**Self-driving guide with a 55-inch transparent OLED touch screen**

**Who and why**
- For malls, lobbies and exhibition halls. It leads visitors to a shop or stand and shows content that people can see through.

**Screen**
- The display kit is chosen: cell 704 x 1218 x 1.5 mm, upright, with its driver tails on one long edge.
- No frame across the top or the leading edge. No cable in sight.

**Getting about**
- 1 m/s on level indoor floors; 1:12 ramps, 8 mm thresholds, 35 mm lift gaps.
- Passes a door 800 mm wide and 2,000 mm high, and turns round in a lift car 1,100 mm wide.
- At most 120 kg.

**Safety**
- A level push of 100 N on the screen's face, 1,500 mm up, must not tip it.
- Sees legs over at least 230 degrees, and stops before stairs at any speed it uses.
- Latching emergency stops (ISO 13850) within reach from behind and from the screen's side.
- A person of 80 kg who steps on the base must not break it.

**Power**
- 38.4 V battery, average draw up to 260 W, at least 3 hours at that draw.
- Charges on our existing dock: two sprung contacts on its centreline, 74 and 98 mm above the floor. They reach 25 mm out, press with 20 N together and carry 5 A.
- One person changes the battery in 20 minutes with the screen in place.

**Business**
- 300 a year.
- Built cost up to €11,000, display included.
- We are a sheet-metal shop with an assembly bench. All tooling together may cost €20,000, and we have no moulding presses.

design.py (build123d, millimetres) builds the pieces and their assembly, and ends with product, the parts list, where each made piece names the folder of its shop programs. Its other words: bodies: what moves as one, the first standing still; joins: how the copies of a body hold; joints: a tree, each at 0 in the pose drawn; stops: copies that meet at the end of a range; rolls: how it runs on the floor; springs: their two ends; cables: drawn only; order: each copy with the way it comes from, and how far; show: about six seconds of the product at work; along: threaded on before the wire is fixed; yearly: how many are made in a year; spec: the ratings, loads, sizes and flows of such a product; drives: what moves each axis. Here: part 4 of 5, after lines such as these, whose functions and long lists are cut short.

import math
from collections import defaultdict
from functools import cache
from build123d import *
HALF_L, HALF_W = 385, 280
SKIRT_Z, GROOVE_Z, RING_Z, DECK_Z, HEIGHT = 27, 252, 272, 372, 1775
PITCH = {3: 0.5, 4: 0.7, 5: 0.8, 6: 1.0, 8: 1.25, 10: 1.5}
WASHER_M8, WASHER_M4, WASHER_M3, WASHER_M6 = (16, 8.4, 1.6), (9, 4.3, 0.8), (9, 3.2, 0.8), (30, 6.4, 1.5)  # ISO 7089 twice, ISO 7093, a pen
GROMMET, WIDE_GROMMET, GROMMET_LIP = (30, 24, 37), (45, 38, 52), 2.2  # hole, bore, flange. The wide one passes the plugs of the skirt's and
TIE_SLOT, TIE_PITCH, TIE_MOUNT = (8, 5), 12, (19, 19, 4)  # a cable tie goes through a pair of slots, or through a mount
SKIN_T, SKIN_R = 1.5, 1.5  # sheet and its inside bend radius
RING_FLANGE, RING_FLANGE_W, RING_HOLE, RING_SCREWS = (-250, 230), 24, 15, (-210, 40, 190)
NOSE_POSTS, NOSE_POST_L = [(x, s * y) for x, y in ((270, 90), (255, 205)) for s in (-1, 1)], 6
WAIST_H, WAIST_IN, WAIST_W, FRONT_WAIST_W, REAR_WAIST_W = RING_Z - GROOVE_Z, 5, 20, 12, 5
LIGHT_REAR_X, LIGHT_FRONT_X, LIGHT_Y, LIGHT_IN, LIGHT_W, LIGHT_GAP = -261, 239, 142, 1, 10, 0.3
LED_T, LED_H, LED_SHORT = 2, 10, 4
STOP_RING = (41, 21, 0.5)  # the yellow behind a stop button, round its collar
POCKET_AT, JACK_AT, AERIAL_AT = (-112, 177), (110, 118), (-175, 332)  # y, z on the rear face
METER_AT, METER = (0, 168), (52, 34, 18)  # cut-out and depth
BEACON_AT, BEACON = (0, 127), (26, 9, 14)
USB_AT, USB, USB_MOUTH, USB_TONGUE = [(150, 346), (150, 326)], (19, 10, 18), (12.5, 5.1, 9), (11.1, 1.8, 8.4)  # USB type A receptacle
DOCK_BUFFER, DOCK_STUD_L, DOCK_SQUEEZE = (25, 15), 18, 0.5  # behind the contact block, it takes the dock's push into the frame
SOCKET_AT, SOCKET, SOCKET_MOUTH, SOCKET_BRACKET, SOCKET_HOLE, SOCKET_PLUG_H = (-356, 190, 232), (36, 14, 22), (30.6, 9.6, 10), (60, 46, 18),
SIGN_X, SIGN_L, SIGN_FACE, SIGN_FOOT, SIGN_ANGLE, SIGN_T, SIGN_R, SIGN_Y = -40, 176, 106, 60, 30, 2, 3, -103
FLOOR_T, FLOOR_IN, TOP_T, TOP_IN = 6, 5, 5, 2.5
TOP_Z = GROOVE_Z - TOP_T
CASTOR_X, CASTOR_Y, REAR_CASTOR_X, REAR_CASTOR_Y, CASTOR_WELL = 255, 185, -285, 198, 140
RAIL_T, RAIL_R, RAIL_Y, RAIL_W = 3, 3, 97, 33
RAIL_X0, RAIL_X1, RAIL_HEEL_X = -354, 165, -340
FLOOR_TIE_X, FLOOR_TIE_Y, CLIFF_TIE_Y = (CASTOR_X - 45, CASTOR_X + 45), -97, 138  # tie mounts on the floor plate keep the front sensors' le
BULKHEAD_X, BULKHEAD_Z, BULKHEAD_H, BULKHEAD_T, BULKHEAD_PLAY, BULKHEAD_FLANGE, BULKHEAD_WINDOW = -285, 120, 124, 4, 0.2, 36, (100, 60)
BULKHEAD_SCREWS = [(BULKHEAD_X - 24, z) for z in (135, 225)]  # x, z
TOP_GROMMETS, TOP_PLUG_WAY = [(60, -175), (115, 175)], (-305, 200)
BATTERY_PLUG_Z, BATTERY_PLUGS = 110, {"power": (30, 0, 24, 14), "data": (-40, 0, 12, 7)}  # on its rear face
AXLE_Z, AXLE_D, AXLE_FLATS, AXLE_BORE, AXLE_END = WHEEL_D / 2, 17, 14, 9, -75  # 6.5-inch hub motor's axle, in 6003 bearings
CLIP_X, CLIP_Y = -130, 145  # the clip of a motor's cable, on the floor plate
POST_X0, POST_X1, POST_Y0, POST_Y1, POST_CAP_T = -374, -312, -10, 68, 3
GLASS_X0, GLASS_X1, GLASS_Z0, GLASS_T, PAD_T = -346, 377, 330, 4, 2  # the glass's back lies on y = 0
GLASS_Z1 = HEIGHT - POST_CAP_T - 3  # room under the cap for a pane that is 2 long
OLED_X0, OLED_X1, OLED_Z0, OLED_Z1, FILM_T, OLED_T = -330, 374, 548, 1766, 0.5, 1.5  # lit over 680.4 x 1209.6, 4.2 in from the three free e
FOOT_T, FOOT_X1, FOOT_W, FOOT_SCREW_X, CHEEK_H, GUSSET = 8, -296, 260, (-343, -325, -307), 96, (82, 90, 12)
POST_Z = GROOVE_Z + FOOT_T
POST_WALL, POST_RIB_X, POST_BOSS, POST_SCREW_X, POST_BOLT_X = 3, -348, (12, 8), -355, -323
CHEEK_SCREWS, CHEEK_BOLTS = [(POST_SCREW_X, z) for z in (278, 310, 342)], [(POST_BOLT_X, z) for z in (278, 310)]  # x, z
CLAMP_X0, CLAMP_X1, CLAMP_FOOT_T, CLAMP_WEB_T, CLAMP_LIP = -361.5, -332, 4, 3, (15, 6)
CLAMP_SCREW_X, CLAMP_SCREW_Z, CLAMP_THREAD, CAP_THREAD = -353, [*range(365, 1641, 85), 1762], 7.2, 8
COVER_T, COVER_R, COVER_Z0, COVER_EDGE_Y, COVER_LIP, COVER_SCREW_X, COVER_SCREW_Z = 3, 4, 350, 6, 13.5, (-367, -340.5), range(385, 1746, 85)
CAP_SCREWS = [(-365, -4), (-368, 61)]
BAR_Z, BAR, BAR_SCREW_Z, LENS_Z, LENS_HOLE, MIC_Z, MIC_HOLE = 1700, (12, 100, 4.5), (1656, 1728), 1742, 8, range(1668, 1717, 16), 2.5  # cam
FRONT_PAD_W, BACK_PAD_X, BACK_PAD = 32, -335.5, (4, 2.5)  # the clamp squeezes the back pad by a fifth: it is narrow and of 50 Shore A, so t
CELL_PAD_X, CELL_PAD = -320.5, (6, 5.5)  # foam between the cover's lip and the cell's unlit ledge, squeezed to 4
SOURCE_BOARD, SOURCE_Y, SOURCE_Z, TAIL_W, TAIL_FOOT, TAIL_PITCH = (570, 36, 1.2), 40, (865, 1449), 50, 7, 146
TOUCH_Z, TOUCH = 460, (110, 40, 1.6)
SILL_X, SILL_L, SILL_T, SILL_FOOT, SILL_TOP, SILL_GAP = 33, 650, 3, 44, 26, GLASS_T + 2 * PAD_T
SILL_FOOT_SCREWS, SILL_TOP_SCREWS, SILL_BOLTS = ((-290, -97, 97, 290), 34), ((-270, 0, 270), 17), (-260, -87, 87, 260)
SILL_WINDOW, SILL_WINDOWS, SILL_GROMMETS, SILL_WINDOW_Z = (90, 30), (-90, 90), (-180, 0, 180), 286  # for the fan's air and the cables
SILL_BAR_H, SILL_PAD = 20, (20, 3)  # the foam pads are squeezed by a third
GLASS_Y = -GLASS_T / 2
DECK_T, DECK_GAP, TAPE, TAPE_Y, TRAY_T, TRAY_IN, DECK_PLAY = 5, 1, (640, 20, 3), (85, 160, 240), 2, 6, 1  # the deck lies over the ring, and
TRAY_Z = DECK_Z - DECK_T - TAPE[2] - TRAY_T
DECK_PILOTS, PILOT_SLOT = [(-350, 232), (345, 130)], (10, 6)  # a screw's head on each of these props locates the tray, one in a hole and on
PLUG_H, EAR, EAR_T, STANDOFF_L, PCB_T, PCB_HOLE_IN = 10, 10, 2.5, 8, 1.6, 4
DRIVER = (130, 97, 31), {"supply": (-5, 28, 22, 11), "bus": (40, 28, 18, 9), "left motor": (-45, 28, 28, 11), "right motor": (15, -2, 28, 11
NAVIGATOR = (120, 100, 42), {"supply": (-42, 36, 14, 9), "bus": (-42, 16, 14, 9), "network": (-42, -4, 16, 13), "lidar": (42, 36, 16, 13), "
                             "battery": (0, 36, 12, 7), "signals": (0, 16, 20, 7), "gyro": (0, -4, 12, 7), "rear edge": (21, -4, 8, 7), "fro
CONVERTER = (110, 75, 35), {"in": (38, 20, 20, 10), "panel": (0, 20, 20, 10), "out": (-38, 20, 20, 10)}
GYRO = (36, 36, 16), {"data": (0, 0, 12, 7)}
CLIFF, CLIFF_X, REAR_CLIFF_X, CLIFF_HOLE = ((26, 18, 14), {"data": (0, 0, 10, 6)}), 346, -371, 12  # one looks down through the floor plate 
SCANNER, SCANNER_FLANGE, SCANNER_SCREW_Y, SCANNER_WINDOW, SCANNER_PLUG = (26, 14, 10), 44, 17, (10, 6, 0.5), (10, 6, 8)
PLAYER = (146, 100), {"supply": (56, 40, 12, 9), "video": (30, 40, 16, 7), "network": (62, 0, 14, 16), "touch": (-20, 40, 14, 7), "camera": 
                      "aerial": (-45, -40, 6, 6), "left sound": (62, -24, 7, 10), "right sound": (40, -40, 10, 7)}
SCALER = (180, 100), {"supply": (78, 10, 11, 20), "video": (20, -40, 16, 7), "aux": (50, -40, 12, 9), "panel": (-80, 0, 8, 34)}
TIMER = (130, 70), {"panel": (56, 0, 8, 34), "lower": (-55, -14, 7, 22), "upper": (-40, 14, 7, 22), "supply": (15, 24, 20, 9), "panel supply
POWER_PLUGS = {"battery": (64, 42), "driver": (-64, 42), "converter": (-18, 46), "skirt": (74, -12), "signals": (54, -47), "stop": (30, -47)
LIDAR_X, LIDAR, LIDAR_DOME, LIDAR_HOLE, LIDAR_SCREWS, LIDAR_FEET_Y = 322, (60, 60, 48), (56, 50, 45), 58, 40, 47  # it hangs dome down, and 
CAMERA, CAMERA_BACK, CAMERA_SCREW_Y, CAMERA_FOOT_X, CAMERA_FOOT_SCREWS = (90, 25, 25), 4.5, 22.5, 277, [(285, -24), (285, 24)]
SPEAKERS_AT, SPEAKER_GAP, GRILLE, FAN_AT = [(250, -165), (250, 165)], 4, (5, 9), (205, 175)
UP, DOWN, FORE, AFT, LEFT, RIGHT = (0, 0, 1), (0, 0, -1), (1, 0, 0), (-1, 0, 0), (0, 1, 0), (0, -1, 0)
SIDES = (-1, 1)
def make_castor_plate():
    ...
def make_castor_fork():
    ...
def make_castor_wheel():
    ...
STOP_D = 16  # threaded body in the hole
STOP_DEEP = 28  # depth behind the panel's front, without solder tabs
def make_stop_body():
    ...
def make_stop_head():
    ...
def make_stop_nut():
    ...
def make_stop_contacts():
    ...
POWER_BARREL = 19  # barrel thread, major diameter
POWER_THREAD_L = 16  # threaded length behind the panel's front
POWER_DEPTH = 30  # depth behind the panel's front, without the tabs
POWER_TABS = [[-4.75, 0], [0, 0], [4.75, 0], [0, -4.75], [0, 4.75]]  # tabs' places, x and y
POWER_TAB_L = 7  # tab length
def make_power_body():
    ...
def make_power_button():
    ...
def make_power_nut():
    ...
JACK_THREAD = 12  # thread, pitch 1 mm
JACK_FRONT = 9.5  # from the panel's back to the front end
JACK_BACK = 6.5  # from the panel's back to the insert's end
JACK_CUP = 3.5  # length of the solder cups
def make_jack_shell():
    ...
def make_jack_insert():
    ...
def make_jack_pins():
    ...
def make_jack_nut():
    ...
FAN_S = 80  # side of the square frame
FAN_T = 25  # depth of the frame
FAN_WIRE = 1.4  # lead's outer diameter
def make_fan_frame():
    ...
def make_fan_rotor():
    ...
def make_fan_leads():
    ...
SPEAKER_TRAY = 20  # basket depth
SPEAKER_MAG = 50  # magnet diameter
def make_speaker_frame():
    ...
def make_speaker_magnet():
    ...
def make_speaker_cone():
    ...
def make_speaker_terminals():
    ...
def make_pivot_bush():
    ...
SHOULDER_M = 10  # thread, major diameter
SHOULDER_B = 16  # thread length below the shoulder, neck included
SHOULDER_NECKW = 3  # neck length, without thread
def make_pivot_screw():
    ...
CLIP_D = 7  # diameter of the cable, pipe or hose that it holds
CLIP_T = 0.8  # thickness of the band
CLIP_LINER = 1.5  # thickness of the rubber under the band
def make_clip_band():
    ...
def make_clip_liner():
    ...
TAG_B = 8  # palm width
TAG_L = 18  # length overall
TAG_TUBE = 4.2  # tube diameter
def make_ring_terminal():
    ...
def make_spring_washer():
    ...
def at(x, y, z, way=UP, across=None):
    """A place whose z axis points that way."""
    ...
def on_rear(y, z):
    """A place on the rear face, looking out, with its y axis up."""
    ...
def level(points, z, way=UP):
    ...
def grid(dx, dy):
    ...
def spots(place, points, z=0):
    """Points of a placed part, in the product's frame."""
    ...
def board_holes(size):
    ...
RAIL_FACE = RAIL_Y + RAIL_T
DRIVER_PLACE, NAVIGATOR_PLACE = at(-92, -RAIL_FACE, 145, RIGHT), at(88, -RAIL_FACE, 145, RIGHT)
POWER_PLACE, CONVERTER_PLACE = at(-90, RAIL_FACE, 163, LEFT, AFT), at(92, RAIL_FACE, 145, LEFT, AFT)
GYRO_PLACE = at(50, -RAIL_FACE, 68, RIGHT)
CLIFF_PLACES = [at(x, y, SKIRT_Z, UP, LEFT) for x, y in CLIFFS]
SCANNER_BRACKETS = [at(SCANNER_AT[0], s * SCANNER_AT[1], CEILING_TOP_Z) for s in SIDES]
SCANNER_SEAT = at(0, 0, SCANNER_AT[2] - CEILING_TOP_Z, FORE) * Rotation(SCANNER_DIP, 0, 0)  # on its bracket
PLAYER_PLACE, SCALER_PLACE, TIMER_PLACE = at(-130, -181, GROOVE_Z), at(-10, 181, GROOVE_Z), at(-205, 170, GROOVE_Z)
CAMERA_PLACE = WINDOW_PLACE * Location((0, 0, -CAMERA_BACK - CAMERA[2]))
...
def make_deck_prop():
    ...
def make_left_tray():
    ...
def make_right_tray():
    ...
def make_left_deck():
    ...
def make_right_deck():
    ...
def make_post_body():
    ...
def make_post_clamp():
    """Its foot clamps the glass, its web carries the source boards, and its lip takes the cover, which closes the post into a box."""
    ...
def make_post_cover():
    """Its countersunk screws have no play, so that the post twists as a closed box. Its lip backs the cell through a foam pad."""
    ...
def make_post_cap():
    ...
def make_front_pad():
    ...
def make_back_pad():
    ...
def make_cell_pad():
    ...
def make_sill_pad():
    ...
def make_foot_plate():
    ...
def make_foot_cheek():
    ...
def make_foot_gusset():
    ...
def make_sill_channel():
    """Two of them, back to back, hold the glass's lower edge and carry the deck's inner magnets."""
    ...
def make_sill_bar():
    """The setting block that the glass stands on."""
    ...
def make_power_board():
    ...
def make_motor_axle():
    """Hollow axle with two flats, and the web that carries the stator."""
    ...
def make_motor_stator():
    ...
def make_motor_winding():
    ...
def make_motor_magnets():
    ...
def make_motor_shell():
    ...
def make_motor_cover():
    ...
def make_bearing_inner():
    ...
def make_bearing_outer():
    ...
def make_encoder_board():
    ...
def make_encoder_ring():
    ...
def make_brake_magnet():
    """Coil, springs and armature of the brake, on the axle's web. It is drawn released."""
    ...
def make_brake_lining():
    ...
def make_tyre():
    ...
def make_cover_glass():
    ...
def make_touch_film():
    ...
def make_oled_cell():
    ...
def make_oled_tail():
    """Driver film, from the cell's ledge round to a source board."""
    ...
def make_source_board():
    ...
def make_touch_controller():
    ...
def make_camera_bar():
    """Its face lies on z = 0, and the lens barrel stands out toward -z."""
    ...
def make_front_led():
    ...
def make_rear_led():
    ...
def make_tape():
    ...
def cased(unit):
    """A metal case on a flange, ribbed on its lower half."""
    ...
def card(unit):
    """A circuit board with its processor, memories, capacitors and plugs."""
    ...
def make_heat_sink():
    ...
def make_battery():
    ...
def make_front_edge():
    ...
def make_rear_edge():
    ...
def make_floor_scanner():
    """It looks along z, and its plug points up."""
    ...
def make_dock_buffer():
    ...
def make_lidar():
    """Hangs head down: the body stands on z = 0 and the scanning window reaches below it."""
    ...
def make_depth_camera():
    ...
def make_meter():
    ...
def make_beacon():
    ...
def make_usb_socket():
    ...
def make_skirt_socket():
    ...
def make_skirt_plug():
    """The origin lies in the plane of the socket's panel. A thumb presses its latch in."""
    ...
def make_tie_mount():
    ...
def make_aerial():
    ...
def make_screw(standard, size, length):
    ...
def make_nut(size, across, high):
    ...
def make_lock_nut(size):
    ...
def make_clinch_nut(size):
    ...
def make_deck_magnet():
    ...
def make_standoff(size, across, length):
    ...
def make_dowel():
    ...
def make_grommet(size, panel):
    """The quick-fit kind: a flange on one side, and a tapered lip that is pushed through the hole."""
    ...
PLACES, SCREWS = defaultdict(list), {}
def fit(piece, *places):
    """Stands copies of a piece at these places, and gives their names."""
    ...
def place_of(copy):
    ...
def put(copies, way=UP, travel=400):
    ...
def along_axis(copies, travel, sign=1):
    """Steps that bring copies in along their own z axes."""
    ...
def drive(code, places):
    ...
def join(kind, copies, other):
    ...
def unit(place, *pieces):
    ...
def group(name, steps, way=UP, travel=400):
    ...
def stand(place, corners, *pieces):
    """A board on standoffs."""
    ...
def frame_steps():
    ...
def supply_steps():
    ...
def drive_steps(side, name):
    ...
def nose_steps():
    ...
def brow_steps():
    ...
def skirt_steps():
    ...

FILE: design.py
def top_steps():
    steps = [put(fit("Bulkhead", at(0, 0, BULKHEAD_Z)), AFT, 150), *drive("ISO4762 M5x8", [at(x, s * RAIL_FACE, z, (0, s, 0)) for s in SIDES for x, z in BULKHEAD_SCREWS])]
    plate = fit("Top plate", at(0, 0, TOP_Z))
    aside = [{"put": plate}, put(join("press", fit("Clinch nut M4", *level(RING_NUTS, TOP_Z, DOWN)), plate[0]), DOWN, 20), put(fit("Grommet 30x5", *level(TOP_GROMMETS, GROOVE_Z)) + fit("Grommet 45x5", at(*TOP_PLUG_WAY, GROOVE_Z)))]
    aside += [put(fit("Deck pillar", *level(PILLARS, GROOVE_Z)) + fit("Deck prop", *level(PROPS, GROOVE_Z))), *drive("ISO4762 M4x12", level(PILLARS + PROPS, TOP_Z, DOWN))]
    aside += drive("ISO4762 M3x6", level([(x, s * y) for s in SIDES for x, y in DECK_PILOTS], TRAY_Z))
    steps += group("top", aside) + drive("ISO7380 M6x12", level(RAIL_TOPS, GROOVE_Z))
    steps += stand(PLAYER_PLACE, board_holes(PLAYER[0]), "Content computer", "Computer heat sink") + stand(SCALER_PLACE, board_holes(SCALER[0]), "Display controller", "Controller heat sink") + stand(TIMER_PLACE, board_holes(TIMER[0]), "Timing board")
    steps += [put(unit(at(*FAN_AT, GROOVE_Z), "Fan frame", "Fan rotor", "Fan leads")), *drive("ISO4762 M4x30", level(FAN_SCREWS, GROOVE_Z + FAN_T))]
    waist = fit("Front waist", at(0, 0, GROOVE_Z)) + fit("Rear waist", at(WAIST_IN + REAR_WAIST_W / 2 - HALF_L, 0, GROOVE_Z))
    steps += [put(join("glue", waist, plate[0])), put(fit("Flank waist", *[at(0, s * (HALF_W - RING_HOLE), GROOVE_Z) for s in SIDES]))]
    for end in ("Front", "Rear"):
        for place in (at(0, 0, GROOVE_Z), at(0, 0, RING_Z, DOWN)):  # turned over, a left light is a right one
            diffuser = fit(f"{end} diffuser", place)
            steps += [put(join("glue", diffuser, plate[0])), put(join("glue", fit(f"{end} LED strip", place * Location((0, 0, (WAIST_H - LED_H) / 2))), diffuser[0]))]
    ring, aerial = fit("Upper ring", at(0, 0, RING_Z)), on_rear(*AERIAL_AT)
    steps += [put(ring), *drive("ISO4762 M4x30", level(RING_NUTS, RING_Z + SKIN_T))]
    steps += along_axis(fit("Aerial", aerial), 50) + along_axis(fit("Aerial nut", aerial * at(0, 0, -SKIN_T, DOWN)), 20)
    return steps + along_axis(join("snap", fit("USB socket", *[on_rear(*p) for p in USB_AT]), ring[0]), 50)


def screen_steps():
    upright = lambda y: at(0, y, 0, RIGHT)
    strip = lambda x, y: at(x, y, (GLASS_Z0 + GLASS_Z1) / 2, LEFT, UP)
    post, clamp, glass = fit("Post body", at(0, 0, POST_Z)), fit("Post clamp", at(0, 0, POST_Z)), fit("Cover glass", upright(0))
    plate, cheek = fit("Foot plate", at(0, 0, GROOVE_Z)), fit("Foot cheek", at(0, POST_Y0, POST_Z, RIGHT))
    gusset = fit("Foot gusset", at((POST_SCREW_X + POST_BOLT_X) / 2, POST_Y0 - FOOT_T, POST_Z, AFT, RIGHT))
    join("weld", gusset, cheek[0])  # MIG fillets; none on the cheek's face toward the post
    foot = [{"put": plate}, put(join("weld", cheek, plate[0])), put(join("weld", gusset, plate[0]))]
    aside = [{"put": post}, *group("foot", foot, RIGHT, 200), *along_axis(fit("Washer M8", *[at(x, POST_Y0 - FOOT_T, z, RIGHT) for x, z in CHEEK_SCREWS]), 20)]
    aside += drive("ISO4762 M8x20", [at(x, POST_Y0 - FOOT_T - WASHER_M8[2], z, RIGHT) for x, z in CHEEK_SCREWS]) + drive("ISO4762 M8x25", [at(x, POST_Y0 - FOOT_T, z, RIGHT) for x, z in CHEEK_BOLTS])
    aside += along_axis(fit("Lock nut M8", *[at(x, -GLASS_T - PAD_T, z, LEFT, UP) for x, z in CHEEK_BOLTS]), 100)
    aside += [put(join("glue", fit("Front pad", strip(GLASS_X0 + 1 + FRONT_PAD_W / 2, -GLASS_T - PAD_T)), post[0]), LEFT, 100)]
    film = fit("Touch film", upright(FILM_T))
    cell = fit("OLED cell", upright(FILM_T + OLED_T)) + fit("Source board", *[at(CLAMP_X1, SOURCE_Y, z, FORE, DOWN) for z in SOURCE_Z])
    cell += fit("OLED tail", *[at(CLAMP_X1 + SOURCE_BOARD[2], 0, z + (k - 1.5) * TAIL_PITCH) for z in SOURCE_Z for k in range(4)])
    for copies, other in ((glass, "Front pad-1"), (cell[:1], film[0]), (cell[1:3], clamp[0]), (cell[3:], cell[0])):  # structural glazing adhesive, in a jig that sets the pane's height; clear resin; tape; conductive film
        join("glue", copies, other)
    aside += group("laminate", [{"put": glass}, put(join("glue", film, glass[0]), LEFT, 100), put(cell, LEFT, 100)], LEFT, 150)
    aside += [put(join("glue", fit("Back pad", strip(BACK_PAD_X, 0)), glass[0]), LEFT, 100), put(clamp, LEFT, 150)]
    foot_y = PAD_T + CLAMP_FOOT_T
    aside += drive("ISO4762 M4x10", [at(CLAMP_SCREW_X, foot_y, z, LEFT) for z in CLAMP_SCREW_Z])
    aside += [put(fit("Camera bar", at(POST_SCREW_X, foot_y, BAR_Z, LEFT)), LEFT, 100), *drive("ISO4762 M3x8", [at(POST_SCREW_X, foot_y + BAR[2], z, LEFT) for z in BAR_SCREW_Z])]
    aside += [put(join("glue", fit("Touch controller", at(CLAMP_X1, SOURCE_Y, TOUCH_Z, FORE, DOWN)), clamp[0]), FORE, 50)]
    cell_pad = fit("Cell pad", at(CELL_PAD_X, FILM_T + OLED_T, (OLED_Z0 + OLED_Z1) / 2, LEFT, UP))
    aside += [put(join("glue", cell_pad, cell[0]), LEFT, 100), put(fit("Post cover", at(0, 0, COVER_Z0)), LEFT, 100)]
    aside += drive("ISO10642 M4x10", [at(x, POST_Y1, z, LEFT) for x in COVER_SCREW_X for z in COVER_SCREW_Z])
    aside += [put(fit("Post cap", at(0, 0, HEIGHT - POST_CAP_T)), UP, 50), *drive("ISO10642 M3x10", level(CAP_SCREWS, HEIGHT))]
    bolt_z = GLASS_Z0 - SILL_BAR_H / 2
    for side, place in zip(SIDES, SILL_PLACES):
        sill_pad = fit("Sill pad", at(SILL_X, GLASS_Y + side * GLASS_T / 2, GLASS_Z0 + 1 + SILL_PAD[0] / 2, (0, side, 0)))
        channel, grommets = fit("Sill channel", place), fit("Grommet 30x3", *[place * at(x, SILL_T, SILL_WINDOW_Z - GROOVE_Z, LEFT) for x in SILL_GROMMETS])
        aside += along_axis(join("glue", sill_pad, glass[0]), 100) + group(channel[0].lower(), [{"put": channel}, *along_axis(grommets, 50)], (0, side, 0), 100)
        aside += [put(fit("Sill bar", at(SILL_X, GLASS_Y, bolt_z, RIGHT)), LEFT, 100)] if side < 0 else []
    cheeks = SILL_GAP / 2 + SILL_T
    aside += drive("ISO4762 M6x25", [at(SILL_X + x, GLASS_Y - cheeks, bolt_z, RIGHT) for x in SILL_BOLTS])
    aside += along_axis(fit("Lock nut M6", *[at(SILL_X + x, GLASS_Y + cheeks, bolt_z, LEFT) for x in SILL_BOLTS]), 50)
    steps = group("screen", aside, UP, 200) + drive("ISO4762 M6x20", level(FOOT_SCREWS, POST_Z))
    return steps + drive("ISO4762 M5x8", level(SILL_FEET, GROOVE_Z + SILL_T))


def deck_steps():
    steps = []
    for side, name in ((1, "Left"), (-1, "Right")):
        on_pillars, on_sill = (level([p for p in points if p[1] * side > 0], TRAY_Z) for points in (PILLARS, SILL_TOPS))
        magnets = fit("Deck magnet", *on_pillars, *on_sill)
        steps += [put(magnets, UP, 50), *drive("ISO10642 M3x10", on_pillars), *drive("ISO10642 M3x8", on_sill)]
        sheet, deck = fit(f"{name} tray", at(0, 0, TRAY_Z)), fit(f"{name} deck", at(0, 0, DECK_Z - DECK_T))
        tapes = fit("Deck tape", *[at(0, side * y, TRAY_Z + TRAY_T) for y in TAPE_Y])
        join("glue", join("glue", tapes, sheet[0]), deck[0])
        join("magnet", magnets, sheet[0])
        steps += [{"group": f"{name} lid", "steps": [{"put": sheet}, put(tapes, UP, 50), put(deck, UP, 50)]}, {"put": [f"@{name} lid"], "path": [[0, 0, 12], [0, side * 400, 0]]}]
    return steps + [put(join("rests", fit("Sign", at(SIGN_X, SIGN_Y, DECK_Z)), "Right deck-1"), UP, 100)]


ORDER = frame_steps() + supply_steps() + drive_steps(1, "left") + drive_steps(-1, "right") + nose_steps() + top_steps() + screen_steps() + brow_steps() + skirt_steps() + deck_steps()


# ---------------------------------------------------------------- Cables
# The motors' cables are clipped to the floor plate. The others are tied to the slots in rails and top plate, and the skirt's and the front sensors' to mounts on skirt and floor plate; the ties are not drawn
# The skirt's leads end in one socket, whose plug is pulled from above, and the battery is unplugged from behind: neither needs a loop
# The brow's five leads have a loop of 350, which lies on the slot's ceiling, walled off from the wheels; they are drawn short

def port(place, x, y, z, way=UP, body="chassis"):
    """Where a cable leaves a placed part, and which way."""
    return body, spots(place, [(x, y)], z)[0], spots(Location((0, 0, 0), place.orientation), [way[:2]], way[2])[0]


def plug(place, plugs, name, z):
    return port(place, *plugs[name][:2], z)


def on_case(place, unit):
    return {name: plug(place, unit[1], name, unit[0][2] + PLUG_H) for name in unit[1]}


def on_card(place, plugs, height=PLUG_H):
    return {name: plug(place, plugs, name, STANDOFF_L + PCB_T + height) for name in plugs}


def behind(copy, depth):
    return port(place_of(copy), 0, 0, -depth, DOWN)


def strip_end(x, y):
    """A lead of an LED strip, on the flank, or on the rear face if x is None."""
    inset, z, side = LIGHT_IN + LIGHT_W + LED_T, GROOVE_Z + WAIST_H / 2, math.copysign(1, y)
    return port(Location(), inset - HALF_L, y, z, FORE) if x is None else port(Location(), x, side * (HALF_W - inset), z, (0, -side, 0))


def past_castor(aside, up):
    """The corners of a lead from the right rail's end over the floor plate's two tie mounts, so far to the left of their middle and above them."""
    y, z = FLOOR_TIE_Y + aside, SKIRT_Z + TIE_MOUNT[2] + up
    return [(RAIL_X1 + 8, y - 9, z + 10), *[(x + s * TIE_MOUNT[0] / 2, y, z) for s, x in zip(SIDES, FLOOR_TIE_X)]]


def to_cliff(side, start):
    """The corners of a front cliff sensor's lead from y = start over its tie mount and up to its plug."""
    z = SKIRT_Z + TIE_MOUNT[2] + 1.6
    return [(CLIFF_X, start, z), (CLIFF_X, side * (CLIFF_TIE_Y + TIE_MOUNT[0] / 2), z), (CLIFF_X, side * (CASTOR_Y - 20), 63)]


def cable(d, colour, start, end, leads, *corners):
    """Runs straight out of both ports for the leads' lengths, and turns at each corner with a radius of over three diameters."""
    line = [start[1], start[1] + start[2] * leads[0], *map(Vector, corners), end[1] + end[2] * leads[1], end[1]]
    ways = [(b - a).normalized() for a, b in zip(line, line[1:])]
    through = [(start[0], line[0], ways[0])]
    for corner, before, after in zip(line[1:], ways, ways[1:]):
        reach = max(BEND_RATIO * d, LEAST_BEND) * math.tan(math.radians(before.get_angle(after)) / 2)
        body = start[0] if len(through) == 1 else "chassis"  # a motor's cable moves with its axle as far as the first bend
        through += [(body, p, way) for p, way in ((corner - before * reach, before), (corner + after * reach, after)) if min((p - q).length for q in (through[-1][1], line[-1])) > 2]
    through.append((end[0], line[-1], ways[-1]))
    return {"d": d, "finish": f"{colour} plastic", "through": [[body, [round(v, 2) for v in p], [round(v, 3) + 0.0 for v in way]] for body, p, way in through]}


BEND_RATIO, LEAST_BEND = 3.6, 5
power, driver, navigator, converter = on_card(POWER_PLACE, POWER_PLUGS, 0), on_case(DRIVER_PLACE, DRIVER), on_case(NAVIGATOR_PLACE, NAVIGATOR), on_case(CONVERTER_PLACE, CONVERTER)
sockets = [port(SOCKET_PLACE, x, y, -SOCKET[2], DOWN) for x in (-12, -4, 4, 12) for y in (-3, 3)]
floor_plug = [port(NAVIGATOR_PLACE, NAVIGATOR[1]["floor"][0] + x, NAVIGATOR[1]["floor"][1], NAVIGATOR[0][2] + PLUG_H) for x in (-6, -2, 2, 6)]
scanner_plug = [port(NAVIGATOR_PLACE, NAVIGATOR[1]["scanners"][0] + s * 2, NAVIGATOR[1]["scanners"][1], NAVIGATOR[0][2] + PLUG_H) for s in SIDES]
through_clip = {s: [(-45, s * 135, 82), *[(CLIP_X + x, s * CLIP_Y, SKIRT_Z + CLIP_T + CLIP_LINER + CLIP_D / 2) for x in (25, -45)]] for s in SIDES}
panel_plug = [port(TIMER_PLACE, TIMER[1]["panel supply"][0] + s * 4, TIMER[1]["panel supply"][1], STANDOFF_L + PCB_T + PLUG_H) for s in SIDES]
player, scaler, timer = on_card(PLAYER_PLACE, PLAYER[1]), on_card(SCALER_PLACE, SCALER[1]), on_card(TIMER_PLACE, TIMER[1])
ENDS = {
    **{f"battery {name}": plug(place_of("Battery-1") * BATTERY_REAR, BATTERY_PLUGS, name, PLUG_H) for name in BATTERY_PLUGS},
    **{f"{name} cliff": on_case(place, CLIFF)["data"] for name, place in zip(("right", "left", "rear right", "rear left"), CLIFF_PLACES)},
    **{f"{name} scanner": port(place * SCANNER_SEAT, 0, SCANNER[1] / 2 + SCANNER_PLUG[2], SCANNER[2] / 2, LEFT) for name, place in zip(("right", "left"), SCANNER_BRACKETS)},
    **{f"{name} edge": port(Location(), *point, SKIRT_Z - FLOOR_T / 2, way) for name, point, way in zip(("rear", "front"), EDGE_LEADS, (FORE, AFT))},
    "skirt": port(SOCKET_PLACE, 0, 0, SOCKET_PLUG_H),
    **{f"{name} motor": port(place_of(f"Motor axle-{k}"), 0, 0, AXLE_END + 3, DOWN, f"{name} arm") for k, name in ((1, "left"), (2, "right"))},
    **{f"dock {pole}": port(place_of(f"Ring terminal-{k}"), TAG_L - TAG_B / 2, 0, TAG_TUBE / 2, FORE) for k, pole in ((1, "minus"), (2, "plus"))},
    "jack": behind("Charge socket-1", JACK_BACK + JACK_CUP), "switch": behind("Power button body-1", POWER_DEPTH + POWER_TAB_L), "meter": behind("Battery meter-1", METER[2]),
    "switched": port(SWITCH_PLACE, *POWER_TABS[0], -POWER_DEPTH - POWER_TAB_L, DOWN), "meter plus": port(on_rear(*METER_AT), METER[0] / 4, 0, -METER[2], DOWN),
    "flank stop": behind("Stop contacts-1", STOP_DEEP), "rear stop": behind("Stop contacts-2", STOP_DEEP), "beacon": behind("Dock receiver-1", BEACON[2]),
    "usb 1": behind("USB socket-1", USB[2]), "usb 2": behind("USB socket-2", USB[2]), "aerial": behind("Aerial-1", 11),
    "gyro": on_case(GYRO_PLACE, GYRO)["data"], "lidar": port(place_of("Lidar-1"), -LIDAR[0] / 2 - PLUG_H, 0, LIDAR[2] / 2, AFT), "depth camera": port(CAMERA_PLACE, -CAMERA[0] / 2 - PLUG_H, 0, CAMERA[2] / 2, AFT),
    "fan": port(place_of("Fan leads-1"), 0, -FAN_S / 2 - 12, FAN_WIRE + 0.1, RIGHT),
    **{f"{name} speaker": port(place_of(f"Speaker terminals-{k}"), 0, -SPEAKER_MAG / 2 - 6, -SPEAKER_TRAY - 1.2, DOWN) for k, name in ((2, "left"), (1, "right"))},
    **{f"{name} source": port(place_of(f"Source board-{k}"), 0, 6, SOURCE_BOARD[2] + 3) for k, name in ((1, "lower"), (2, "upper"))},
    **{f"{name} supply": port(place_of(f"Source board-{k}"), 0, -8, SOURCE_BOARD[2] + 3) for k, name in ((1, "lower"), (2, "upper"))},
    **{name: port(place_of("Touch controller-1"), s * TOUCH[0] / 2, 0, TOUCH[2] + 2.5, (s, 0, 0)) for s, name in ((1, "touch out"), (-1, "touch in"))},
    "touch film": port(Location(), OLED_X0 + 4, FILM_T / 2, OLED_Z0, DOWN), "camera bar": port(place_of("Camera bar-1"), 0, BAR[1] / 2 - 25, BAR[2] + PLUG_H),
}
CABLES = [
    cable(8, "red", ENDS["battery power"], power["battery"], (72, 45), (-212, 30, 212), (-212, 155, 212)),
    cable(3.5, "grey", ENDS["battery data"], navigator["battery"], (73, 22), (-213, -40, 215), (-213, -122, 215), (-180, -106, 231), (88, -106, 231), (88, -174, 231)),
    cable(7, "black", ENDS["left motor"], driver["left motor"], (30, 27), *through_clip[1], (-225, 135, 212), (-225, -168, 212)),
    cable(7, "black", ENDS["right motor"], driver["right motor"], (30, 27), *through_clip[-1], (-175, -168, 143)),
    cable(7, "red", power["driver"], driver["supply"], (42, 45), (27, 152, 221), (27, -186, 221), (-97, -186, 225)),
    cable(5, "red", power["converter"], converter["in"], (56, 21)),
    cable(6, "red", converter["out"], scaler["supply"], (35, 22), (114, 180, 293)),
    cable(6, "red", converter["panel"], timer["supply"], (26, 35), (109, 172, 235), (109, 172, 307)),
    cable(5, "red", power["navigator"], navigator["supply"], (30, 18), (22, 140, 208), (22, -170, 208)),
    cable(5, "grey", power["signals"], navigator["signals"], (40, 24), (-125, 150, 165), (-10, 150, 165), (10, 128, 216), (17, 105, 217), (17, -150, 217), (70, -176, 205)),
    cable(3, "yellow", power["stop"], driver["stop"], (32, 14), (-105, 142, 135), (31, 150, 135), (33, 150, 211), (31, -155, 211), (0, -155, 143)),
    cable(4, "grey", driver["bus"], navigator["bus"], (26, 15)),
    cable(5.5, "blue", navigator["network"], player["network"], (30, 20), (56, -182, 237), (56, -182, 291)),
    cable(5.5, "grey", navigator["lidar"], ENDS["lidar"], (20, 103), (179, -172, 193)),
    cable(4, "black", navigator["camera"], ENDS["depth camera"], (15, 44), (140, -167, 78), (140, -109, 63), *past_castor(-2, 5.5)),
    cable(3.5, "black", navigator["gyro"], ENDS["gyro"], (18, 18)),
    cable(3, "grey", floor_plug[0], ENDS["rear right cliff"], (26, 12), (132, -178, 100), (132, -178, 44), (132, -108, 44), (-330, -108, 44), (REAR_CLIFF_X, -108, 63)),
    cable(3, "grey", floor_plug[1], ENDS["rear left cliff"], (26, 12), (136, -178, 100), (136, -178, 64), (136, -104, 64), (180, -104, 64), (180, 104, 48), (-330, 104, 48), (REAR_CLIFF_X, 104, 63)),
    cable(3, "grey", floor_plug[2], ENDS["left cliff"], (26, 12), (140, -178, 100), (140, -178, 58), (140, -104, 58), *past_castor(2, 4.5), (330, -95, 45), (330, -60, 50), (330, 90, 50), *to_cliff(1, 125)),
    cable(3, "grey", floor_plug[3], ENDS["right cliff"], (26, 12), (144, -178, 100), (144, -178, 52), (144, -108, 52), *past_castor(-2, 1.6)[:2], *to_cliff(-1, FLOOR_TIE_Y - 2)),
    cable(3, "grey", scanner_plug[0], ENDS["left scanner"], (12, 35), (107, -164, 214), (195, -120, 214), (195, 125, 214)),
    cable(3, "grey", scanner_plug[1], ENDS["right scanner"], (12, 35), (111, -164, 208), (195, -125, 208)),
    cable(2.5, "black", navigator["front edge"], ENDS["front edge"], (20, 10), (131, -172, 100), (131, -172, 49), (136, -104, 47), *past_castor(2, 1.3), (365, -104, 45)),
    cable(2.5, "black", navigator["rear edge"], ENDS["rear edge"], (12, 19), (75, -150, 95), (75, -150, 40), (75, -104, 40), (-370, -104, 44)),
    cable(8, "black", power["skirt"], ENDS["skirt"], (70, 30), (-296, 201, 190), (-296, 201, 302)),
    cable(4, "yellow", ENDS["flank stop"], sockets[0], (15, 15), (-216, -222, 222), (-260, -272, 222), (-335, -272, 222), (-377, -228, 222), (-377, 125, 222), (-366, 150, 195)),
    cable(4, "yellow", ENDS["rear stop"], sockets[1], (15, 20), (-322, -144, 228), (-377, -144, 228), (-377, 138, 228), (-374, 160, 190)),
    cable(4.5, "grey", ENDS["switch"], sockets[2], (17, 25), (-311, -80, 234), (-372, -80, 234), (-372, 105, 234), (-362, 150, 185)),
    cable(2, "red", ENDS["switched"], ENDS["meter plus"], (10, 49)),
    cable(2, "black", ENDS["meter"], sockets[3], (14, 30), (-368, 60, 180), (-368, 140, 180)),
    cable(3, "grey", ENDS["beacon"], sockets[4], (12, 35), (-368, 60, 175), (-364, 130, 175)),
    cable(5, "red", ENDS["jack"], sockets[5], (20, 60)),
    cable(3, "red", ENDS["dock plus"], sockets[6], (25, 75), (-369, 100, 135)),
    cable(3, "black", ENDS["dock minus"], sockets[7], (70, 86), (-372, 150, 124)),
    cable(2.8, "red", power["fan"], ENDS["fan"], (42, 10), (-66, 156, 165), (-54, 176, 190), (-54, 174, 241), (119, 166, 241), (119, 166, 275), (119, 112, 275)),
    cable(4, "white", power["lights"], strip_end(LIGHT_REAR_X - 50, 1), (42, 14), (-46, 156, 165), (-46, 195, 190), (-90, 216, 238), (-260, 216, 238), (-298, 211, 225), (-298, 211, 280), (-311, 232, 280)),
    cable(4, "white", strip_end(None, LIGHT_Y + 10), strip_end(None, -LIGHT_Y - 10), (74, 73), (-298, -138, 277)),
    cable(4, "white", strip_end(LIGHT_REAR_X - 10, 1), strip_end(LIGHT_FRONT_X + 10, 1), (15, 15), (-271, 252, 291), (247, 252, 291)),
    cable(4, "white", strip_end(LIGHT_REAR_X - 10, -1), strip_end(LIGHT_FRONT_X + 10, -1), (15, 15), (-271, -252, 291), (247, -252, 291)),
    cable(6, "black", player["video"], scaler["video"], (22, 22), (28, -141, 294), (28, 30, 290)),
    cable(4, "red", scaler["aux"], player["supply"], (15, 15), (40, -141, 287)),
    cable(5, "grey", scaler["panel"], timer["panel"], (18, 18)),
    cable(3.5, "black", player["camera"], ENDS["camera bar"], (16, 18), (-175, -60, 288), (-152, -40, 288), (-152, 70, 288), (POST_SCREW_X, 70, 288), (POST_SCREW_X, 38, 325)),
    cable(3.5, "black", player["touch"], ENDS["touch out"], (25, 108), (-142, -60, 290), (-142, 25, 290), (-160, 40, 297)),
    cable(0.5, "white", timer["upper"], ENDS["upper source"], (5, 10), (-318, 46, 277)),
    cable(0.5, "white", timer["lower"], ENDS["lower source"], (47, 8), (-320, 46, 319)),
    cable(3, "red", panel_plug[0], ENDS["lower supply"], (36, 11), (-296, 125, 308), (-298, 32, 308), (-319, 32, 335)),
    cable(3, "red", panel_plug[1], ENDS["upper supply"], (40, 11), (-289, 123, 312), (-291, 24, 314), (-319, 24, 314), (-319, 24, 1400)),
    cable(0.5, "white", ENDS["touch film"], ENDS["touch in"], (13, 10), (-329, 3, 530), (-329, 14, 528)),
    cable(4, "grey", player["left sound"], ENDS["left speaker"], (15, 29), (52, -205, 287), (66, -180, 287), (66, -180, 224), (281, -180, 224)),
    cable(4, "grey", player["right sound"], ENDS["right speaker"], (15, 27), (-90, -167, 287), (63, -167, 287), (63, -167, 222)),
    cable(4, "black", player["usb 1"], ENDS["usb 1"], (33, 71), (-296, -167, 305)),
    cable(4, "black", player["usb 2"], ENDS["usb 2"], (54, 66), (-301, -189, 326)),
    cable(2, "black", player["aerial"], ENDS["aerial"], (60, 199)),
]


def copies(piece, shape):
    return [place * shape for place in PLACES[piece]]


if __name__ == "__main__":
    assembly = Compound(children=[
        *copies("Floor plate", make_floor_plate()),  # Floor plate
        *copies("Dowel", make_dowel()),  # Dowel
        *copies("Castor bridge", make_castor_bridge()),  # Castor bridge
        *copies("Castor plate", make_castor_plate()),  # Castor plate
        *copies("Castor fork", make_castor_fork()),  # Castor fork
        *copies("Castor wheel", make_castor_wheel()),  # Castor wheel
        *copies("Left rail", make_left_rail()),  # Left rail
        *copies("Clinch nut M6", make_clinch_nut(6)),  # Clinch nut M6
        *copies("Clinch nut M4", make_clinch_nut(4)),  # Clinch nut M4
        *copies("Grommet 30x3", make_grommet(GROMMET, RAIL_T)),  # Grommet 30x3
        *copies("Grommet 45x3", make_grommet(WIDE_GROMMET, RAIL_T)),  # Grommet 45x3
        *copies("Right rail", make_right_rail()),  # Right rail
        *copies("Front edge", make_front_edge()),  # Front edge
        *copies("Rear edge", make_rear_edge()),  # Rear edge
        *copies("Front carrier", make_front_carrier()),  # Front carrier
        *copies("Rear carrier", make_rear_carrier()),  # Rear carrier
        *copies("Servo driver", cased(DRIVER)),  # Servo driver
        *copies("Navigation computer", cased(NAVIGATOR)),  # Navigation computer
        *copies("Converter", cased(CONVERTER)),  # Converter
        *copies("Standoff M3x8", make_standoff(3, 5.5, STANDOFF_L)),  # Standoff M3x8
        *copies("Power board", make_power_board()),  # Power board
        *copies("Inertial unit", cased(GYRO)),  # Inertial unit
        *copies("Cliff sensor", cased(CLIFF)),  # Cliff sensor
        *copies("Drawer stud", make_drawer_stud()),  # Drawer stud
        *copies("Battery drawer", make_battery_drawer()),  # Battery drawer
        *copies("Dock buffer", make_dock_buffer()),  # Dock buffer
        *copies("Battery", make_battery()),  # Battery

        *copies("Pivot block", make_pivot_block()),  # Pivot block
        *copies("Cable clip", make_clip_band()),  # Cable clip
        *copies("Cable clip liner", make_clip_liner()),  # Cable clip liner
        *copies("Stop rod", make_stop_rod()),  # Stop rod
        *copies("Buffer ring", make_buffer_ring()),  # Buffer ring
        *copies("Bump sleeve", make_bump_sleeve()),  # Bump sleeve
        *copies("Wheel spring", make_wheel_spring()),  # Wheel spring
        *copies("Swing arm", make_swing_arm()),  # Swing arm
        *copies("Pivot bush", make_pivot_bush()),  # Pivot bush
        *copies("Pivot screw", make_pivot_screw()),  # Pivot screw
        *copies("Washer M6", tube(*WASHER_M6)),  # Washer M6
        *copies("Carrier spacer", make_carrier_spacer()),  # Carrier spacer
        *copies("Castor carrier", make_castor_carrier()),  # Castor carrier
        *copies("Motor axle", make_motor_axle()),  # Motor axle
        *copies("Motor stator", make_motor_stator()),  # Motor stator
        *copies("Motor winding", make_motor_winding()),  # Motor winding
        *copies("Encoder board", make_encoder_board()),  # Encoder board
        *copies("Bearing inner ring", make_bearing_inner()),  # Bearing inner ring
        *copies("Motor magnets", make_motor_magnets()),  # Motor magnets
        *copies("Motor shell", make_motor_shell()),  # Motor shell
        *copies("Motor cover", make_motor_cover()),  # Motor cover
        *copies("Tyre", make_tyre()),  # Tyre
        *copies("Encoder ring", make_encoder_ring()),  # Encoder ring
        *copies("Bearing outer ring", make_bearing_outer()),  # Bearing outer ring
        *copies("Brake magnet", make_brake_magnet()),  # Brake magnet
        *copies("Brake lining", make_brake_lining()),  # Brake lining
        *copies("Axle cap", make_axle_cap()),  # Axle cap
        *copies("Camera bracket", make_camera_bracket()),  # Camera bracket
        *copies("Depth camera", make_depth_camera()),  # Depth camera
        *copies("Slot wall", make_slot_wall()),  # Slot wall
        *copies("Standoff M3x6", make_standoff(3, 5.5, NOSE_POST_L)),  # Standoff M3x6
        *copies("Nose", make_nose()),  # Nose
        *copies("Bulkhead", make_bulkhead()),  # Bulkhead
        *copies("Top plate", make_top_plate()),  # Top plate
        *copies("Grommet 30x5", make_grommet(GROMMET, TOP_T)),  # Grommet 30x5
        *copies("Grommet 45x5", make_grommet(WIDE_GROMMET, TOP_T)),  # Grommet 45x5
        *copies("Deck pillar", make_deck_pillar()),  # Deck pillar
        *copies("Deck prop", make_deck_prop()),  # Deck prop
        *copies("Content computer", card(PLAYER)),  # Content computer
        *copies("Computer heat sink", make_heat_sink()),  # Computer heat sink
        *copies("Display controller", card(SCALER)),  # Display controller
        *copies("Controller heat sink", make_heat_sink()),  # Controller heat sink
        *copies("Timing board", card(TIMER)),  # Timing board
        *copies("Fan frame", make_fan_frame()),  # Fan frame
        *copies("Fan rotor", make_fan_rotor()),  # Fan rotor
        *copies("Fan leads", make_fan_leads()),  # Fan leads
        *copies("Front waist", make_front_waist()),  # Front waist
        *copies("Rear waist", make_rear_waist()),  # Rear waist
        *copies("Flank waist", make_flank_waist()),  # Flank waist
        *copies("Front diffuser", make_front_diffuser()),  # Front diffuser
        *copies("Front LED strip", make_front_led()),  # Front LED strip
        *copies("Rear diffuser", make_rear_diffuser()),  # Rear diffuser
        *copies("Rear LED strip", make_rear_led()),  # Rear LED strip
        *copies("Upper ring", make_upper_ring()),  # Upper ring
        *copies("Aerial", make_aerial()),  # Aerial
        *copies("Aerial nut", make_nut(6.35, 8, 2)),  # Aerial nut
        *copies("USB socket", make_usb_socket()),  # USB socket
        *copies("Post body", make_post_body()),  # Post body
        *copies("Post clamp", make_post_clamp()),  # Post clamp
        *copies("Cover glass", make_cover_glass()),  # Cover glass
        *copies("Foot plate", make_foot_plate()),  # Foot plate
        *copies("Foot cheek", make_foot_cheek()),  # Foot cheek
        *copies("Foot gusset", make_foot_gusset()),  # Foot gusset
        *copies("Washer M8", tube(*WASHER_M8)),  # Washer M8
        *copies("Lock nut M8", make_lock_nut(8)),  # Lock nut M8
        *copies("Front pad", make_front_pad()),  # Front pad
        *copies("Touch film", make_touch_film()),  # Touch film
        *copies("OLED cell", make_oled_cell()),  # OLED cell
        *copies("Source board", make_source_board()),  # Source board
        *copies("OLED tail", make_oled_tail()),  # OLED tail
        *copies("Back pad", make_back_pad()),  # Back pad
        *copies("Camera bar", make_camera_bar()),  # Camera bar
        *copies("Touch controller", make_touch_controller()),  # Touch controller
        *copies("Cell pad", make_cell_pad()),  # Cell pad
        *copies("Post cover", make_post_cover()),  # Post cover
        *copies("Post cap", make_post_cap()),  # Post cap
        *copies("Sill pad", make_sill_pad()),  # Sill pad
        *copies("Sill channel", make_sill_channel()),  # Sill channel
        *copies("Sill bar", make_sill_bar()),  # Sill bar
        *copies("Lock nut M6", make_lock_nut(6)),  # Lock nut M6
        *copies("Brow", make_brow()),  # Brow
        *copies("Slot ceiling", make_slot_ceiling()),  # Slot ceiling
        *copies("Brow pillar", make_brow_pillar()),  # Brow pillar
        *copies("Lidar", make_lidar()),  # Lidar
        *copies("Lidar bracket", make_lidar_bracket()),  # Lidar bracket
        *copies("Scanner bracket", make_scanner_bracket()),  # Scanner bracket
        *copies("Floor scanner", make_floor_scanner()),  # Floor scanner
        *copies("Speaker gasket", make_speaker_gasket()),  # Speaker gasket
        *copies("Speaker spacer", tube(6, 3.2, SPEAKER_GAP)),  # Speaker spacer
        *copies("Speaker frame", make_speaker_frame()),  # Speaker frame
        *copies("Speaker magnet", make_speaker_magnet()),  # Speaker magnet
        *copies("Speaker cone", make_speaker_cone()),  # Speaker cone
        *copies("Speaker terminals", make_speaker_terminals()),  # Speaker terminals
        *copies("Skirt", make_skirt()),  # Skirt
        *copies("Button pocket", make_button_pocket()),  # Button pocket
        *copies("Skirt lug", make_skirt_lug()),  # Skirt lug
        *copies("Socket bracket", make_socket_bracket()),  # Socket bracket
        *copies("Skirt socket", make_skirt_socket()),  # Skirt socket
        *copies("Skirt plug", make_skirt_plug()),  # Skirt plug
        *copies("Tie mount", make_tie_mount()),  # Tie mount
        *copies("Contact block", make_contact_block()),  # Contact block
        *copies("Contact bar", make_contact_bar()),  # Contact bar
        *copies("Washer M3", tube(*WASHER_M3)),  # Washer M3
        *copies("Ring terminal", make_ring_terminal()),  # Ring terminal
        *copies("Washer M4", tube(*WASHER_M4)),  # Washer M4
        *copies("Spring washer M4", make_spring_washer()),  # Spring washer M4
        *copies("Stop cup", make_stop_cup()),  # Stop cup
        *copies("Stop ring", tube(*STOP_RING)),  # Stop ring
        *copies("Stop body", make_stop_body()),  # Stop body
        *copies("Stop head", make_stop_head()),  # Stop head
        *copies("Stop nut", make_stop_nut()),  # Stop nut
        *copies("Stop contacts", make_stop_contacts()),  # Stop contacts
        *copies("Power button body", make_power_body()),  # Power button body
        *copies("Power button", make_power_button()),  # Power button
        *copies("Charge socket", make_jack_shell()),  # Charge socket
        *copies("Charge socket insert", make_jack_insert()),  # Charge socket insert
        *copies("Charge socket pins", make_jack_pins()),  # Charge socket pins
        *copies("Power button nut", make_power_nut()),  # Power button nut
        *copies("Charge socket nut", make_jack_nut()),  # Charge socket nut
        *copies("Battery meter", make_meter()),  # Battery meter
        *copies("Dock receiver", make_beacon()),  # Dock receiver
        *copies("Deck magnet", make_deck_magnet()),  # Deck magnet
        *copies("Left tray", make_left_tray()),  # Left tray
        *copies("Left deck", make_left_deck()),  # Left deck
        *copies("Deck tape", make_tape()),  # Deck tape
        *copies("Right tray", make_right_tray()),  # Right tray
        *copies("Right deck", make_right_deck()),  # Right deck
        *copies("Sign", make_sign()),  # Sign
        *copies("Countersunk screw M3x8", make_screw("ISO10642", 3, 8)),  # Countersunk screw M3x8
        *copies("Countersunk screw M3x10", make_screw("ISO10642", 3, 10)),  # Countersunk screw M3x10
        *copies("Countersunk screw M4x10", make_screw("ISO10642", 4, 10)),  # Countersunk screw M4x10
        *copies("Countersunk screw M6x16", make_screw("ISO10642", 6, 16)),  # Countersunk screw M6x16
        *copies("Cap screw M3x5", make_screw("ISO4762", 3, 5)),  # Cap screw M3x5
        *copies("Cap screw M3x6", make_screw("ISO4762", 3, 6)),  # Cap screw M3x6
        *copies("Cap screw M3x8", make_screw("ISO4762", 3, 8)),  # Cap screw M3x8
        *copies("Cap screw M3x10", make_screw("ISO4762", 3, 10)),  # Cap screw M3x10
        *copies("Cap screw M4x8", make_screw("ISO4762", 4, 8)),  # Cap screw M4x8
        *copies("Cap screw M4x10", make_screw("ISO4762", 4, 10)),  # Cap screw M4x10
        *copies("Cap screw M4x12", make_screw("ISO4762", 4, 12)),  # Cap screw M4x12
        *copies("Cap screw M4x30", make_screw("ISO4762", 4, 30)),  # Cap screw M4x30
        *copies("Cap screw M5x8", make_screw("ISO4762", 5, 8)),  # Cap screw M5x8
        *copies("Cap screw M6x10", make_screw("ISO4762", 6, 10)),  # Cap screw M6x10
        *copies("Cap screw M6x14", make_screw("ISO4762", 6, 14)),  # Cap screw M6x14
        *copies("Cap screw M6x20", make_screw("ISO4762", 6, 20)),  # Cap screw M6x20
        *copies("Cap screw M6x25", make_screw("ISO4762", 6, 25)),  # Cap screw M6x25
        *copies("Cap screw M8x12", make_screw("ISO4762", 8, 12)),  # Cap screw M8x12
        *copies("Cap screw M8x20", make_screw("ISO4762", 8, 20)),  # Cap screw M8x20
        *copies("Cap screw M8x25", make_screw("ISO4762", 8, 25)),  # Cap screw M8x25
        *copies("Cap screw M8x30", make_screw("ISO4762", 8, 30)),  # Cap screw M8x30
        *copies("Button screw M3x6", make_screw("ISO7380", 3, 6)),  # Button screw M3x6
        *copies("Button screw M3x8", make_screw("ISO7380", 3, 8)),  # Button screw M3x8
        *copies("Button screw M4x8", make_screw("ISO7380", 4, 8)),  # Button screw M4x8
        *copies("Button screw M4x12", make_screw("ISO7380", 4, 12)),  # Button screw M4x12
        *copies("Button screw M6x12", make_screw("ISO7380", 6, 12)),  # Button screw M6x12
    ])


def made(piece, material, finish, **more):
    return {piece: {"folder": piece.lower().replace(" ", "_"), "material": material, "finish": finish, **more}}


def bought(name, *parts, **more):
    """The parts of one bought unit: (piece, material, finish, grams[, threads])."""
    return {piece: {"bought": name, "material": material, "finish": finish, "grams": grams, **({"threads": list(threads)} if threads else {}), **more} for piece, material, finish, grams, *threads in parts}


def thread(male, d, z0, z1, pitch=None, x=0, y=0):
    return {"male": male, "d": d, "pitch": pitch or PITCH[d], "from": [x, y, z0], "to": [x, y, z1]}


STEEL, SHEET, ALLOY, PROFILE, LIGHT_SHEET = "mild steel S235", "steel DC01", "aluminium 6061-T6", "aluminium 6063-T6", "aluminium 5052-H32"
WHITE, BLACK, GLOW = "#ecebe6 paint", "black paint", "#b4e6ff plastic"

product = {
    "name": "Transparent OLED guide robot",
    "yearly": 300,
    "pieces": {
        **made("Floor plate", STEEL, BLACK), **made("Castor bridge", STEEL, BLACK), **made("Left rail", STEEL, BLACK), **made("Right rail", STEEL, BLACK), **made("Bulkhead", STEEL, BLACK), **made("Top plate", LIGHT_SHEET, WHITE),
        **made("Battery drawer", STEEL, "zinc steel"), **made("Drawer stud", "stainless steel 303", "stainless steel"), **made("Lidar bracket", SHEET, "zinc steel"), **made("Camera bracket", SHEET, "zinc steel"),
        **made("Scanner bracket", SHEET, "zinc steel"), **made("Front carrier", LIGHT_SHEET, BLACK), **made("Rear carrier", LIGHT_SHEET, BLACK),
        **made("Pivot block", ALLOY, "aluminium"), **made("Swing arm", ALLOY, "aluminium"), **made("Axle cap", ALLOY, "aluminium"), **made("Wheel spring", "spring steel", "zinc steel"), **made("Bump sleeve", "rubber NR", "black rubber"),
        **made("Castor carrier", STEEL, BLACK), **made("Carrier spacer", ALLOY, "aluminium"), **made("Stop rod", "stainless steel 303", "stainless steel"), **made("Buffer ring", "rubber NR", "black rubber"),
        **made("Skirt", SHEET, WHITE), **made("Skirt lug", SHEET, WHITE), **made("Socket bracket", SHEET, WHITE), **made("Brow", SHEET, WHITE), **made("Brow pillar", ALLOY, "aluminium"), **made("Speaker gasket", "foam", "black foam"),
        **made("Slot wall", SHEET, WHITE), **made("Slot ceiling", STEEL, WHITE), **made("Nose", "ABS", "#ecebe6 plastic"), **made("Upper ring", SHEET, WHITE),
        **made("Flank waist", "acrylic", "#ecebe6 plastic"), **made("Front waist", "acrylic", "#ecebe6 plastic"), **made("Rear waist", "acrylic", "#ecebe6 plastic"),
        **made("Front diffuser", "acrylic", GLOW), **made("Rear diffuser", "acrylic", GLOW), **made("Stop cup", STEEL, WHITE),
        **made("Button pocket", SHEET, WHITE), **made("Contact block", "acetal (POM)", "black plastic"), **made("Contact bar", "brass C360", "nickel"), **made("Sign", "acrylic", "white plastic"),
        **made("Deck pillar", ALLOY, "aluminium"), **made("Deck prop", ALLOY, "aluminium"), **made("Left tray", STEEL, BLACK), **made("Right tray", STEEL, BLACK),
        **made("Left deck", "acrylic", "#07080c plastic"), **made("Right deck", "acrylic", "#07080c plastic"),
        **made("Post body", PROFILE, BLACK), **made("Post clamp", PROFILE, BLACK), **made("Post cover", LIGHT_SHEET, BLACK), **made("Post cap", LIGHT_SHEET, BLACK),
        **made("Front pad", "rubber EPDM", "black rubber"), **made("Back pad", "rubber EPDM", "black rubber"), **made("Cell pad", "foam", "black foam"), **made("Sill pad", "foam", "black foam"),
        **made("Foot plate", STEEL, BLACK), **made("Foot cheek", STEEL, BLACK), **made("Foot gusset", STEEL, BLACK),
        **made("Sill channel", STEEL, BLACK), **made("Sill bar", "acetal (POM)", "black plastic"), **made("Power board", "FR4", "green"),
        **bought("servo hub motor 6.5 inch, 36 V 200 W, 6 N m, Hall sensors, 4096-count encoder and spring-applied brake 6 N m, 10 W",
                 ("Motor axle", "steel", "steel", 330), ("Motor stator", "laminated silicon steel", "steel", 900), ("Motor winding", "copper", "copper", 130), ("Encoder board", "FR4", "green", 8),
                 ("Motor magnets", "neodymium", "nickel", 200), ("Motor shell", "aluminium with a steel back iron", "aluminium", 850), ("Motor cover", "aluminium", "aluminium", 160),
                 ("Encoder ring", "bonded ferrite", "black ferrite", 17), ("Bearing inner ring", "bearing steel", "steel", 13), ("Bearing outer ring", "bearing steel", "steel", 26), ("Tyre", "rubber", "black rubber", 450),
                 ("Brake magnet", "steel with a copper coil", "zinc steel", 185), ("Brake lining", "friction lining", "dark grey", 11)),
        **bought("swivel castor, top plate 77 x 67, 75 x 25 polyurethane, 75 kg", ("Castor plate", "zinc steel", "zinc steel", 153), ("Castor fork", "zinc steel", "zinc steel", 194), ("Castor wheel", "rubber", "dark grey", 87)),
        **bought("flanged plain bush 12 x 14 x 12, flange 20, plastic", ("Pivot bush", "filled pa6 with solid lubricant", "dark grey plastic", 0.94)),
        **bought("shoulder screw 12 x 40, M10, ISO 7379, 12.9", ("Pivot screw", "alloy steel 12.9", "blackened steel", 57.9, thread(True, SHOULDER_M, -SHOULDER_NECKW, -SHOULDER_B))),
        **bought("LiFePO4 battery pack 38.4 V 25 Ah with protection board (BMS), thermistor, fuse and RS485 port, flange mounted", ("Battery", "steel case with cells", "#1f4f96 paint", 9500)),
        **bought("two-channel servo driver 24-48 V, 2 x 15 A, 30 A peak, CAN, with an isolated stop input of either polarity and two brake outputs", ("Servo driver", "aluminium", "dark grey paint", 450)),
        **bought("fanless navigation computer 12 V 15 W, with CAN, RS485, eight inputs and two relay outputs", ("Navigation computer", "aluminium", "aluminium", 650)),
        **bought("DC-DC converter 30-60 V to 24 V 300 W, potted", ("Converter", "aluminium", "aluminium", 520)),
        **bought("six-axis inertial unit, USB 5 V", ("Inertial unit", "aluminium", "#c0281e paint", 40)),
        **bought("time-of-flight cliff sensor, RS485, 5 V", ("Cliff sensor", "ABS", "black plastic", 12)),
        **bought("time-of-flight range sensor, 8 x 8 zones, 45 x 45 degrees, 4 m, RS485, 5 V", ("Floor scanner", "ABS", "black plastic", 8)),
        **bought("miniature safety edge 13 x 9 with a beaded foot, self-adhesive, 8 mm stroke, 8k2 end resistor, 560 long", ("Front edge", "rubber EPDM", "black rubber", 50)),
        **bought("miniature safety edge 13 x 9 with a beaded foot, self-adhesive, 8 mm stroke, 8k2 end resistor, 555 long", ("Rear edge", "rubber EPDM", "black rubber", 50)),
        **bought("rubber buffer 25 x 15 with an M6 x 18 stud", ("Dock buffer", "rubber", "black rubber", 20, thread(True, 6, 0, -DOCK_STUD_L))),
        **bought("snap-in panel socket, 14 ways at 4.2, 9 A, keyed", ("Skirt socket", "PA6", "white plastic", 8)), **bought("latching cable plug, 14 ways at 4.2, 9 A, keyed", ("Skirt plug", "PA6", "white plastic", 7)),
        **bought("self-adhesive cable tie mount 19 x 19", ("Tie mount", "ABS", "white plastic", 1)),
        **bought("single-line lidar 905 nm, 270 degrees, 25 m, 12 V 3 W", ("Lidar", "aluminium", "black plastic", 260, *[thread(False, 3, LIDAR[2], LIDAR[2] - 6, x=x, y=y) for x, y in grid(LIDAR_SCREWS, LIDAR_SCREWS)])),
        **bought("depth camera 79 x 63 degrees, USB 5 V 2 W", ("Depth camera", "aluminium", "black plastic", 75, *[thread(False, 3, 0, 6, x=s * CAMERA_SCREW_Y) for s in SIDES])),
        **bought("4K camera and four-microphone bar, USB 5 V", ("Camera bar", "PC-ABS", "black plastic", 25)),
        **bought("quad-core content computer board 12 V 12 W with 2 x 10 W amplifier", ("Content computer", "FR4", "green", 140), ("Computer heat sink", "aluminium", "black paint", 26)),
        **bought("OLED display controller board 24 V, HDMI, with 12 V outlet", ("Display controller", "FR4", "green", 220), ("Controller heat sink", "aluminium", "aluminium", 26)),
        **bought("OLED timing board 24 V", ("Timing board", "FR4", "green", 80)),
        **bought("55-inch transparent OLED panel, 1920 x 1080, 43 % clear, 24 V, with driver tails and source boards",
                 ("OLED cell", "glass", "smoked glass", 3300), ("OLED tail", "polyimide", "#c87a14 plastic", 1), ("Source board", "FR4", "green", 55)),
        **bought("tempered cover glass 1439 x 723 x 4, polished edges", ("Cover glass", "glass", "clear", 10404)),
        **bought("55-inch capacitive touch film, ten points, with clear resin", ("Touch film", "PET", "clear", 550)),
        **bought("touch controller board, USB 5 V", ("Touch controller", "FR4", "green", 20)),
        **bought("COB LED strip 12 V 1.5 W, ice blue, 200 long", ("Front LED strip", "polyimide", GLOW, 5)), **bought("COB LED strip 12 V 1.5 W, ice blue, 210 long", ("Rear LED strip", "polyimide", GLOW, 5)),
        **bought("double-sided foam tape 20 x 3", ("Deck tape", "foam", "black foam", 9)),
        **bought("full-range loudspeaker 78 x 78 x 34, 8 ohm, 10 W", ("Speaker frame", "zinc steel", "zinc steel", 112), ("Speaker magnet", "hard ferrite", "black ferrite", 62),
                 ("Speaker cone", "paper", "black paper", 3), ("Speaker terminals", "tinned brass on fibre board", "tin", 0.52)),
        **bought("aluminium spacer 3.2 x 6 x 4", ("Speaker spacer", "aluminium", "aluminium", 0.2)),
        **bought("axial fan 80 x 80 x 25, 12 V, 64 m3/h", ("Fan frame", "pbt, glass-filled", "black plastic", 43.5), ("Fan rotor", "pbt, glass-filled", "dark grey plastic", 30), ("Fan leads", "copper wire in pvc", "red and black plastic", 0.18)),
        **bought("self-adhesive yellow ring 41 x 21 x 0.5 for an emergency stop button", ("Stop ring", "PET", "#f5c400 plastic", 0.7)),
        **bought("emergency stop button 16 mm, 30 mm head, twist release, 2 NC", ("Stop body", "pa6", "black plastic", 5, thread(True, STOP_D, -9.5, -0.5, 1)), ("Stop head", "pa6", "#a01018 plastic", 6),
                 ("Stop nut", "pa6", "grey plastic", 1.5, thread(False, STOP_D, -5.9, -2, 1)), ("Stop contacts", "pa6", "grey plastic", 5)),
        **bought("panel push button 19 mm, latching, flush, 5 A, lit 12 V", ("Power button body", "stainless steel 304", "stainless steel", 21.6, thread(True, POWER_BARREL, 0, -POWER_THREAD_L, 1)),
                 ("Power button", "stainless steel 304", "#4a48d8 plastic", 3.6), ("Power button nut", "nickel brass", "nickel", 4.2, thread(False, POWER_BARREL, -2, -5, 1))),
        **bought("GX aviation connector, 12 mm panel socket, 3 pins, 125 V, 5 A", ("Charge socket", "zinc alloy, nickel plated", "nickel", 5.2, thread(True, JACK_THREAD, 0, JACK_FRONT, 1)),
                 ("Charge socket insert", "phenolic", "black plastic", 0.6), ("Charge socket pins", "brass, silver plated", "brass", 0.2), ("Charge socket nut", "brass, nickel plated", "nickel", 1, thread(False, JACK_THREAD, 2, 4, 1))),
        **bought("snap-in battery meter 8-70 V", ("Battery meter", "ABS", "black plastic", 22)), **bought("snap-in infrared dock receiver 5 V", ("Dock receiver", "PC", "dark grey plastic", 4)),
        **bought("snap-in USB-A panel socket", ("USB socket", "PA6", "grey plastic", 3)),
        **bought("Wi-Fi stub aerial on an SMA bulkhead", ("Aerial", "brass", "black plastic", 12, thread(True, 6.35, 0, -11, 0.706)), ("Aerial nut", "brass", "brass", 0.4, thread(False, 6.35, 0, 2, 0.706))),
        **bought("quick-fit rubber grommet for a 30 mm hole, 30 x 24, 3 mm panel", ("Grommet 30x3", "rubber", "black rubber", 4.6)),
        **bought("quick-fit rubber grommet for a 30 mm hole, 30 x 24, 5 mm panel", ("Grommet 30x5", "rubber", "black rubber", 5.2)),
        **bought("quick-fit rubber grommet for a 45 mm hole, 45 x 38, 3 mm panel", ("Grommet 45x3", "rubber", "black rubber", 7.5)),
        **bought("quick-fit rubber grommet for a 45 mm hole, 45 x 38, 5 mm panel", ("Grommet 45x5", "rubber", "black rubber", 8.6)),
        **bought("bare ring terminal 2.5 mm2, M4", ("Ring terminal", "copper, tinned", "tin", 1.2)),
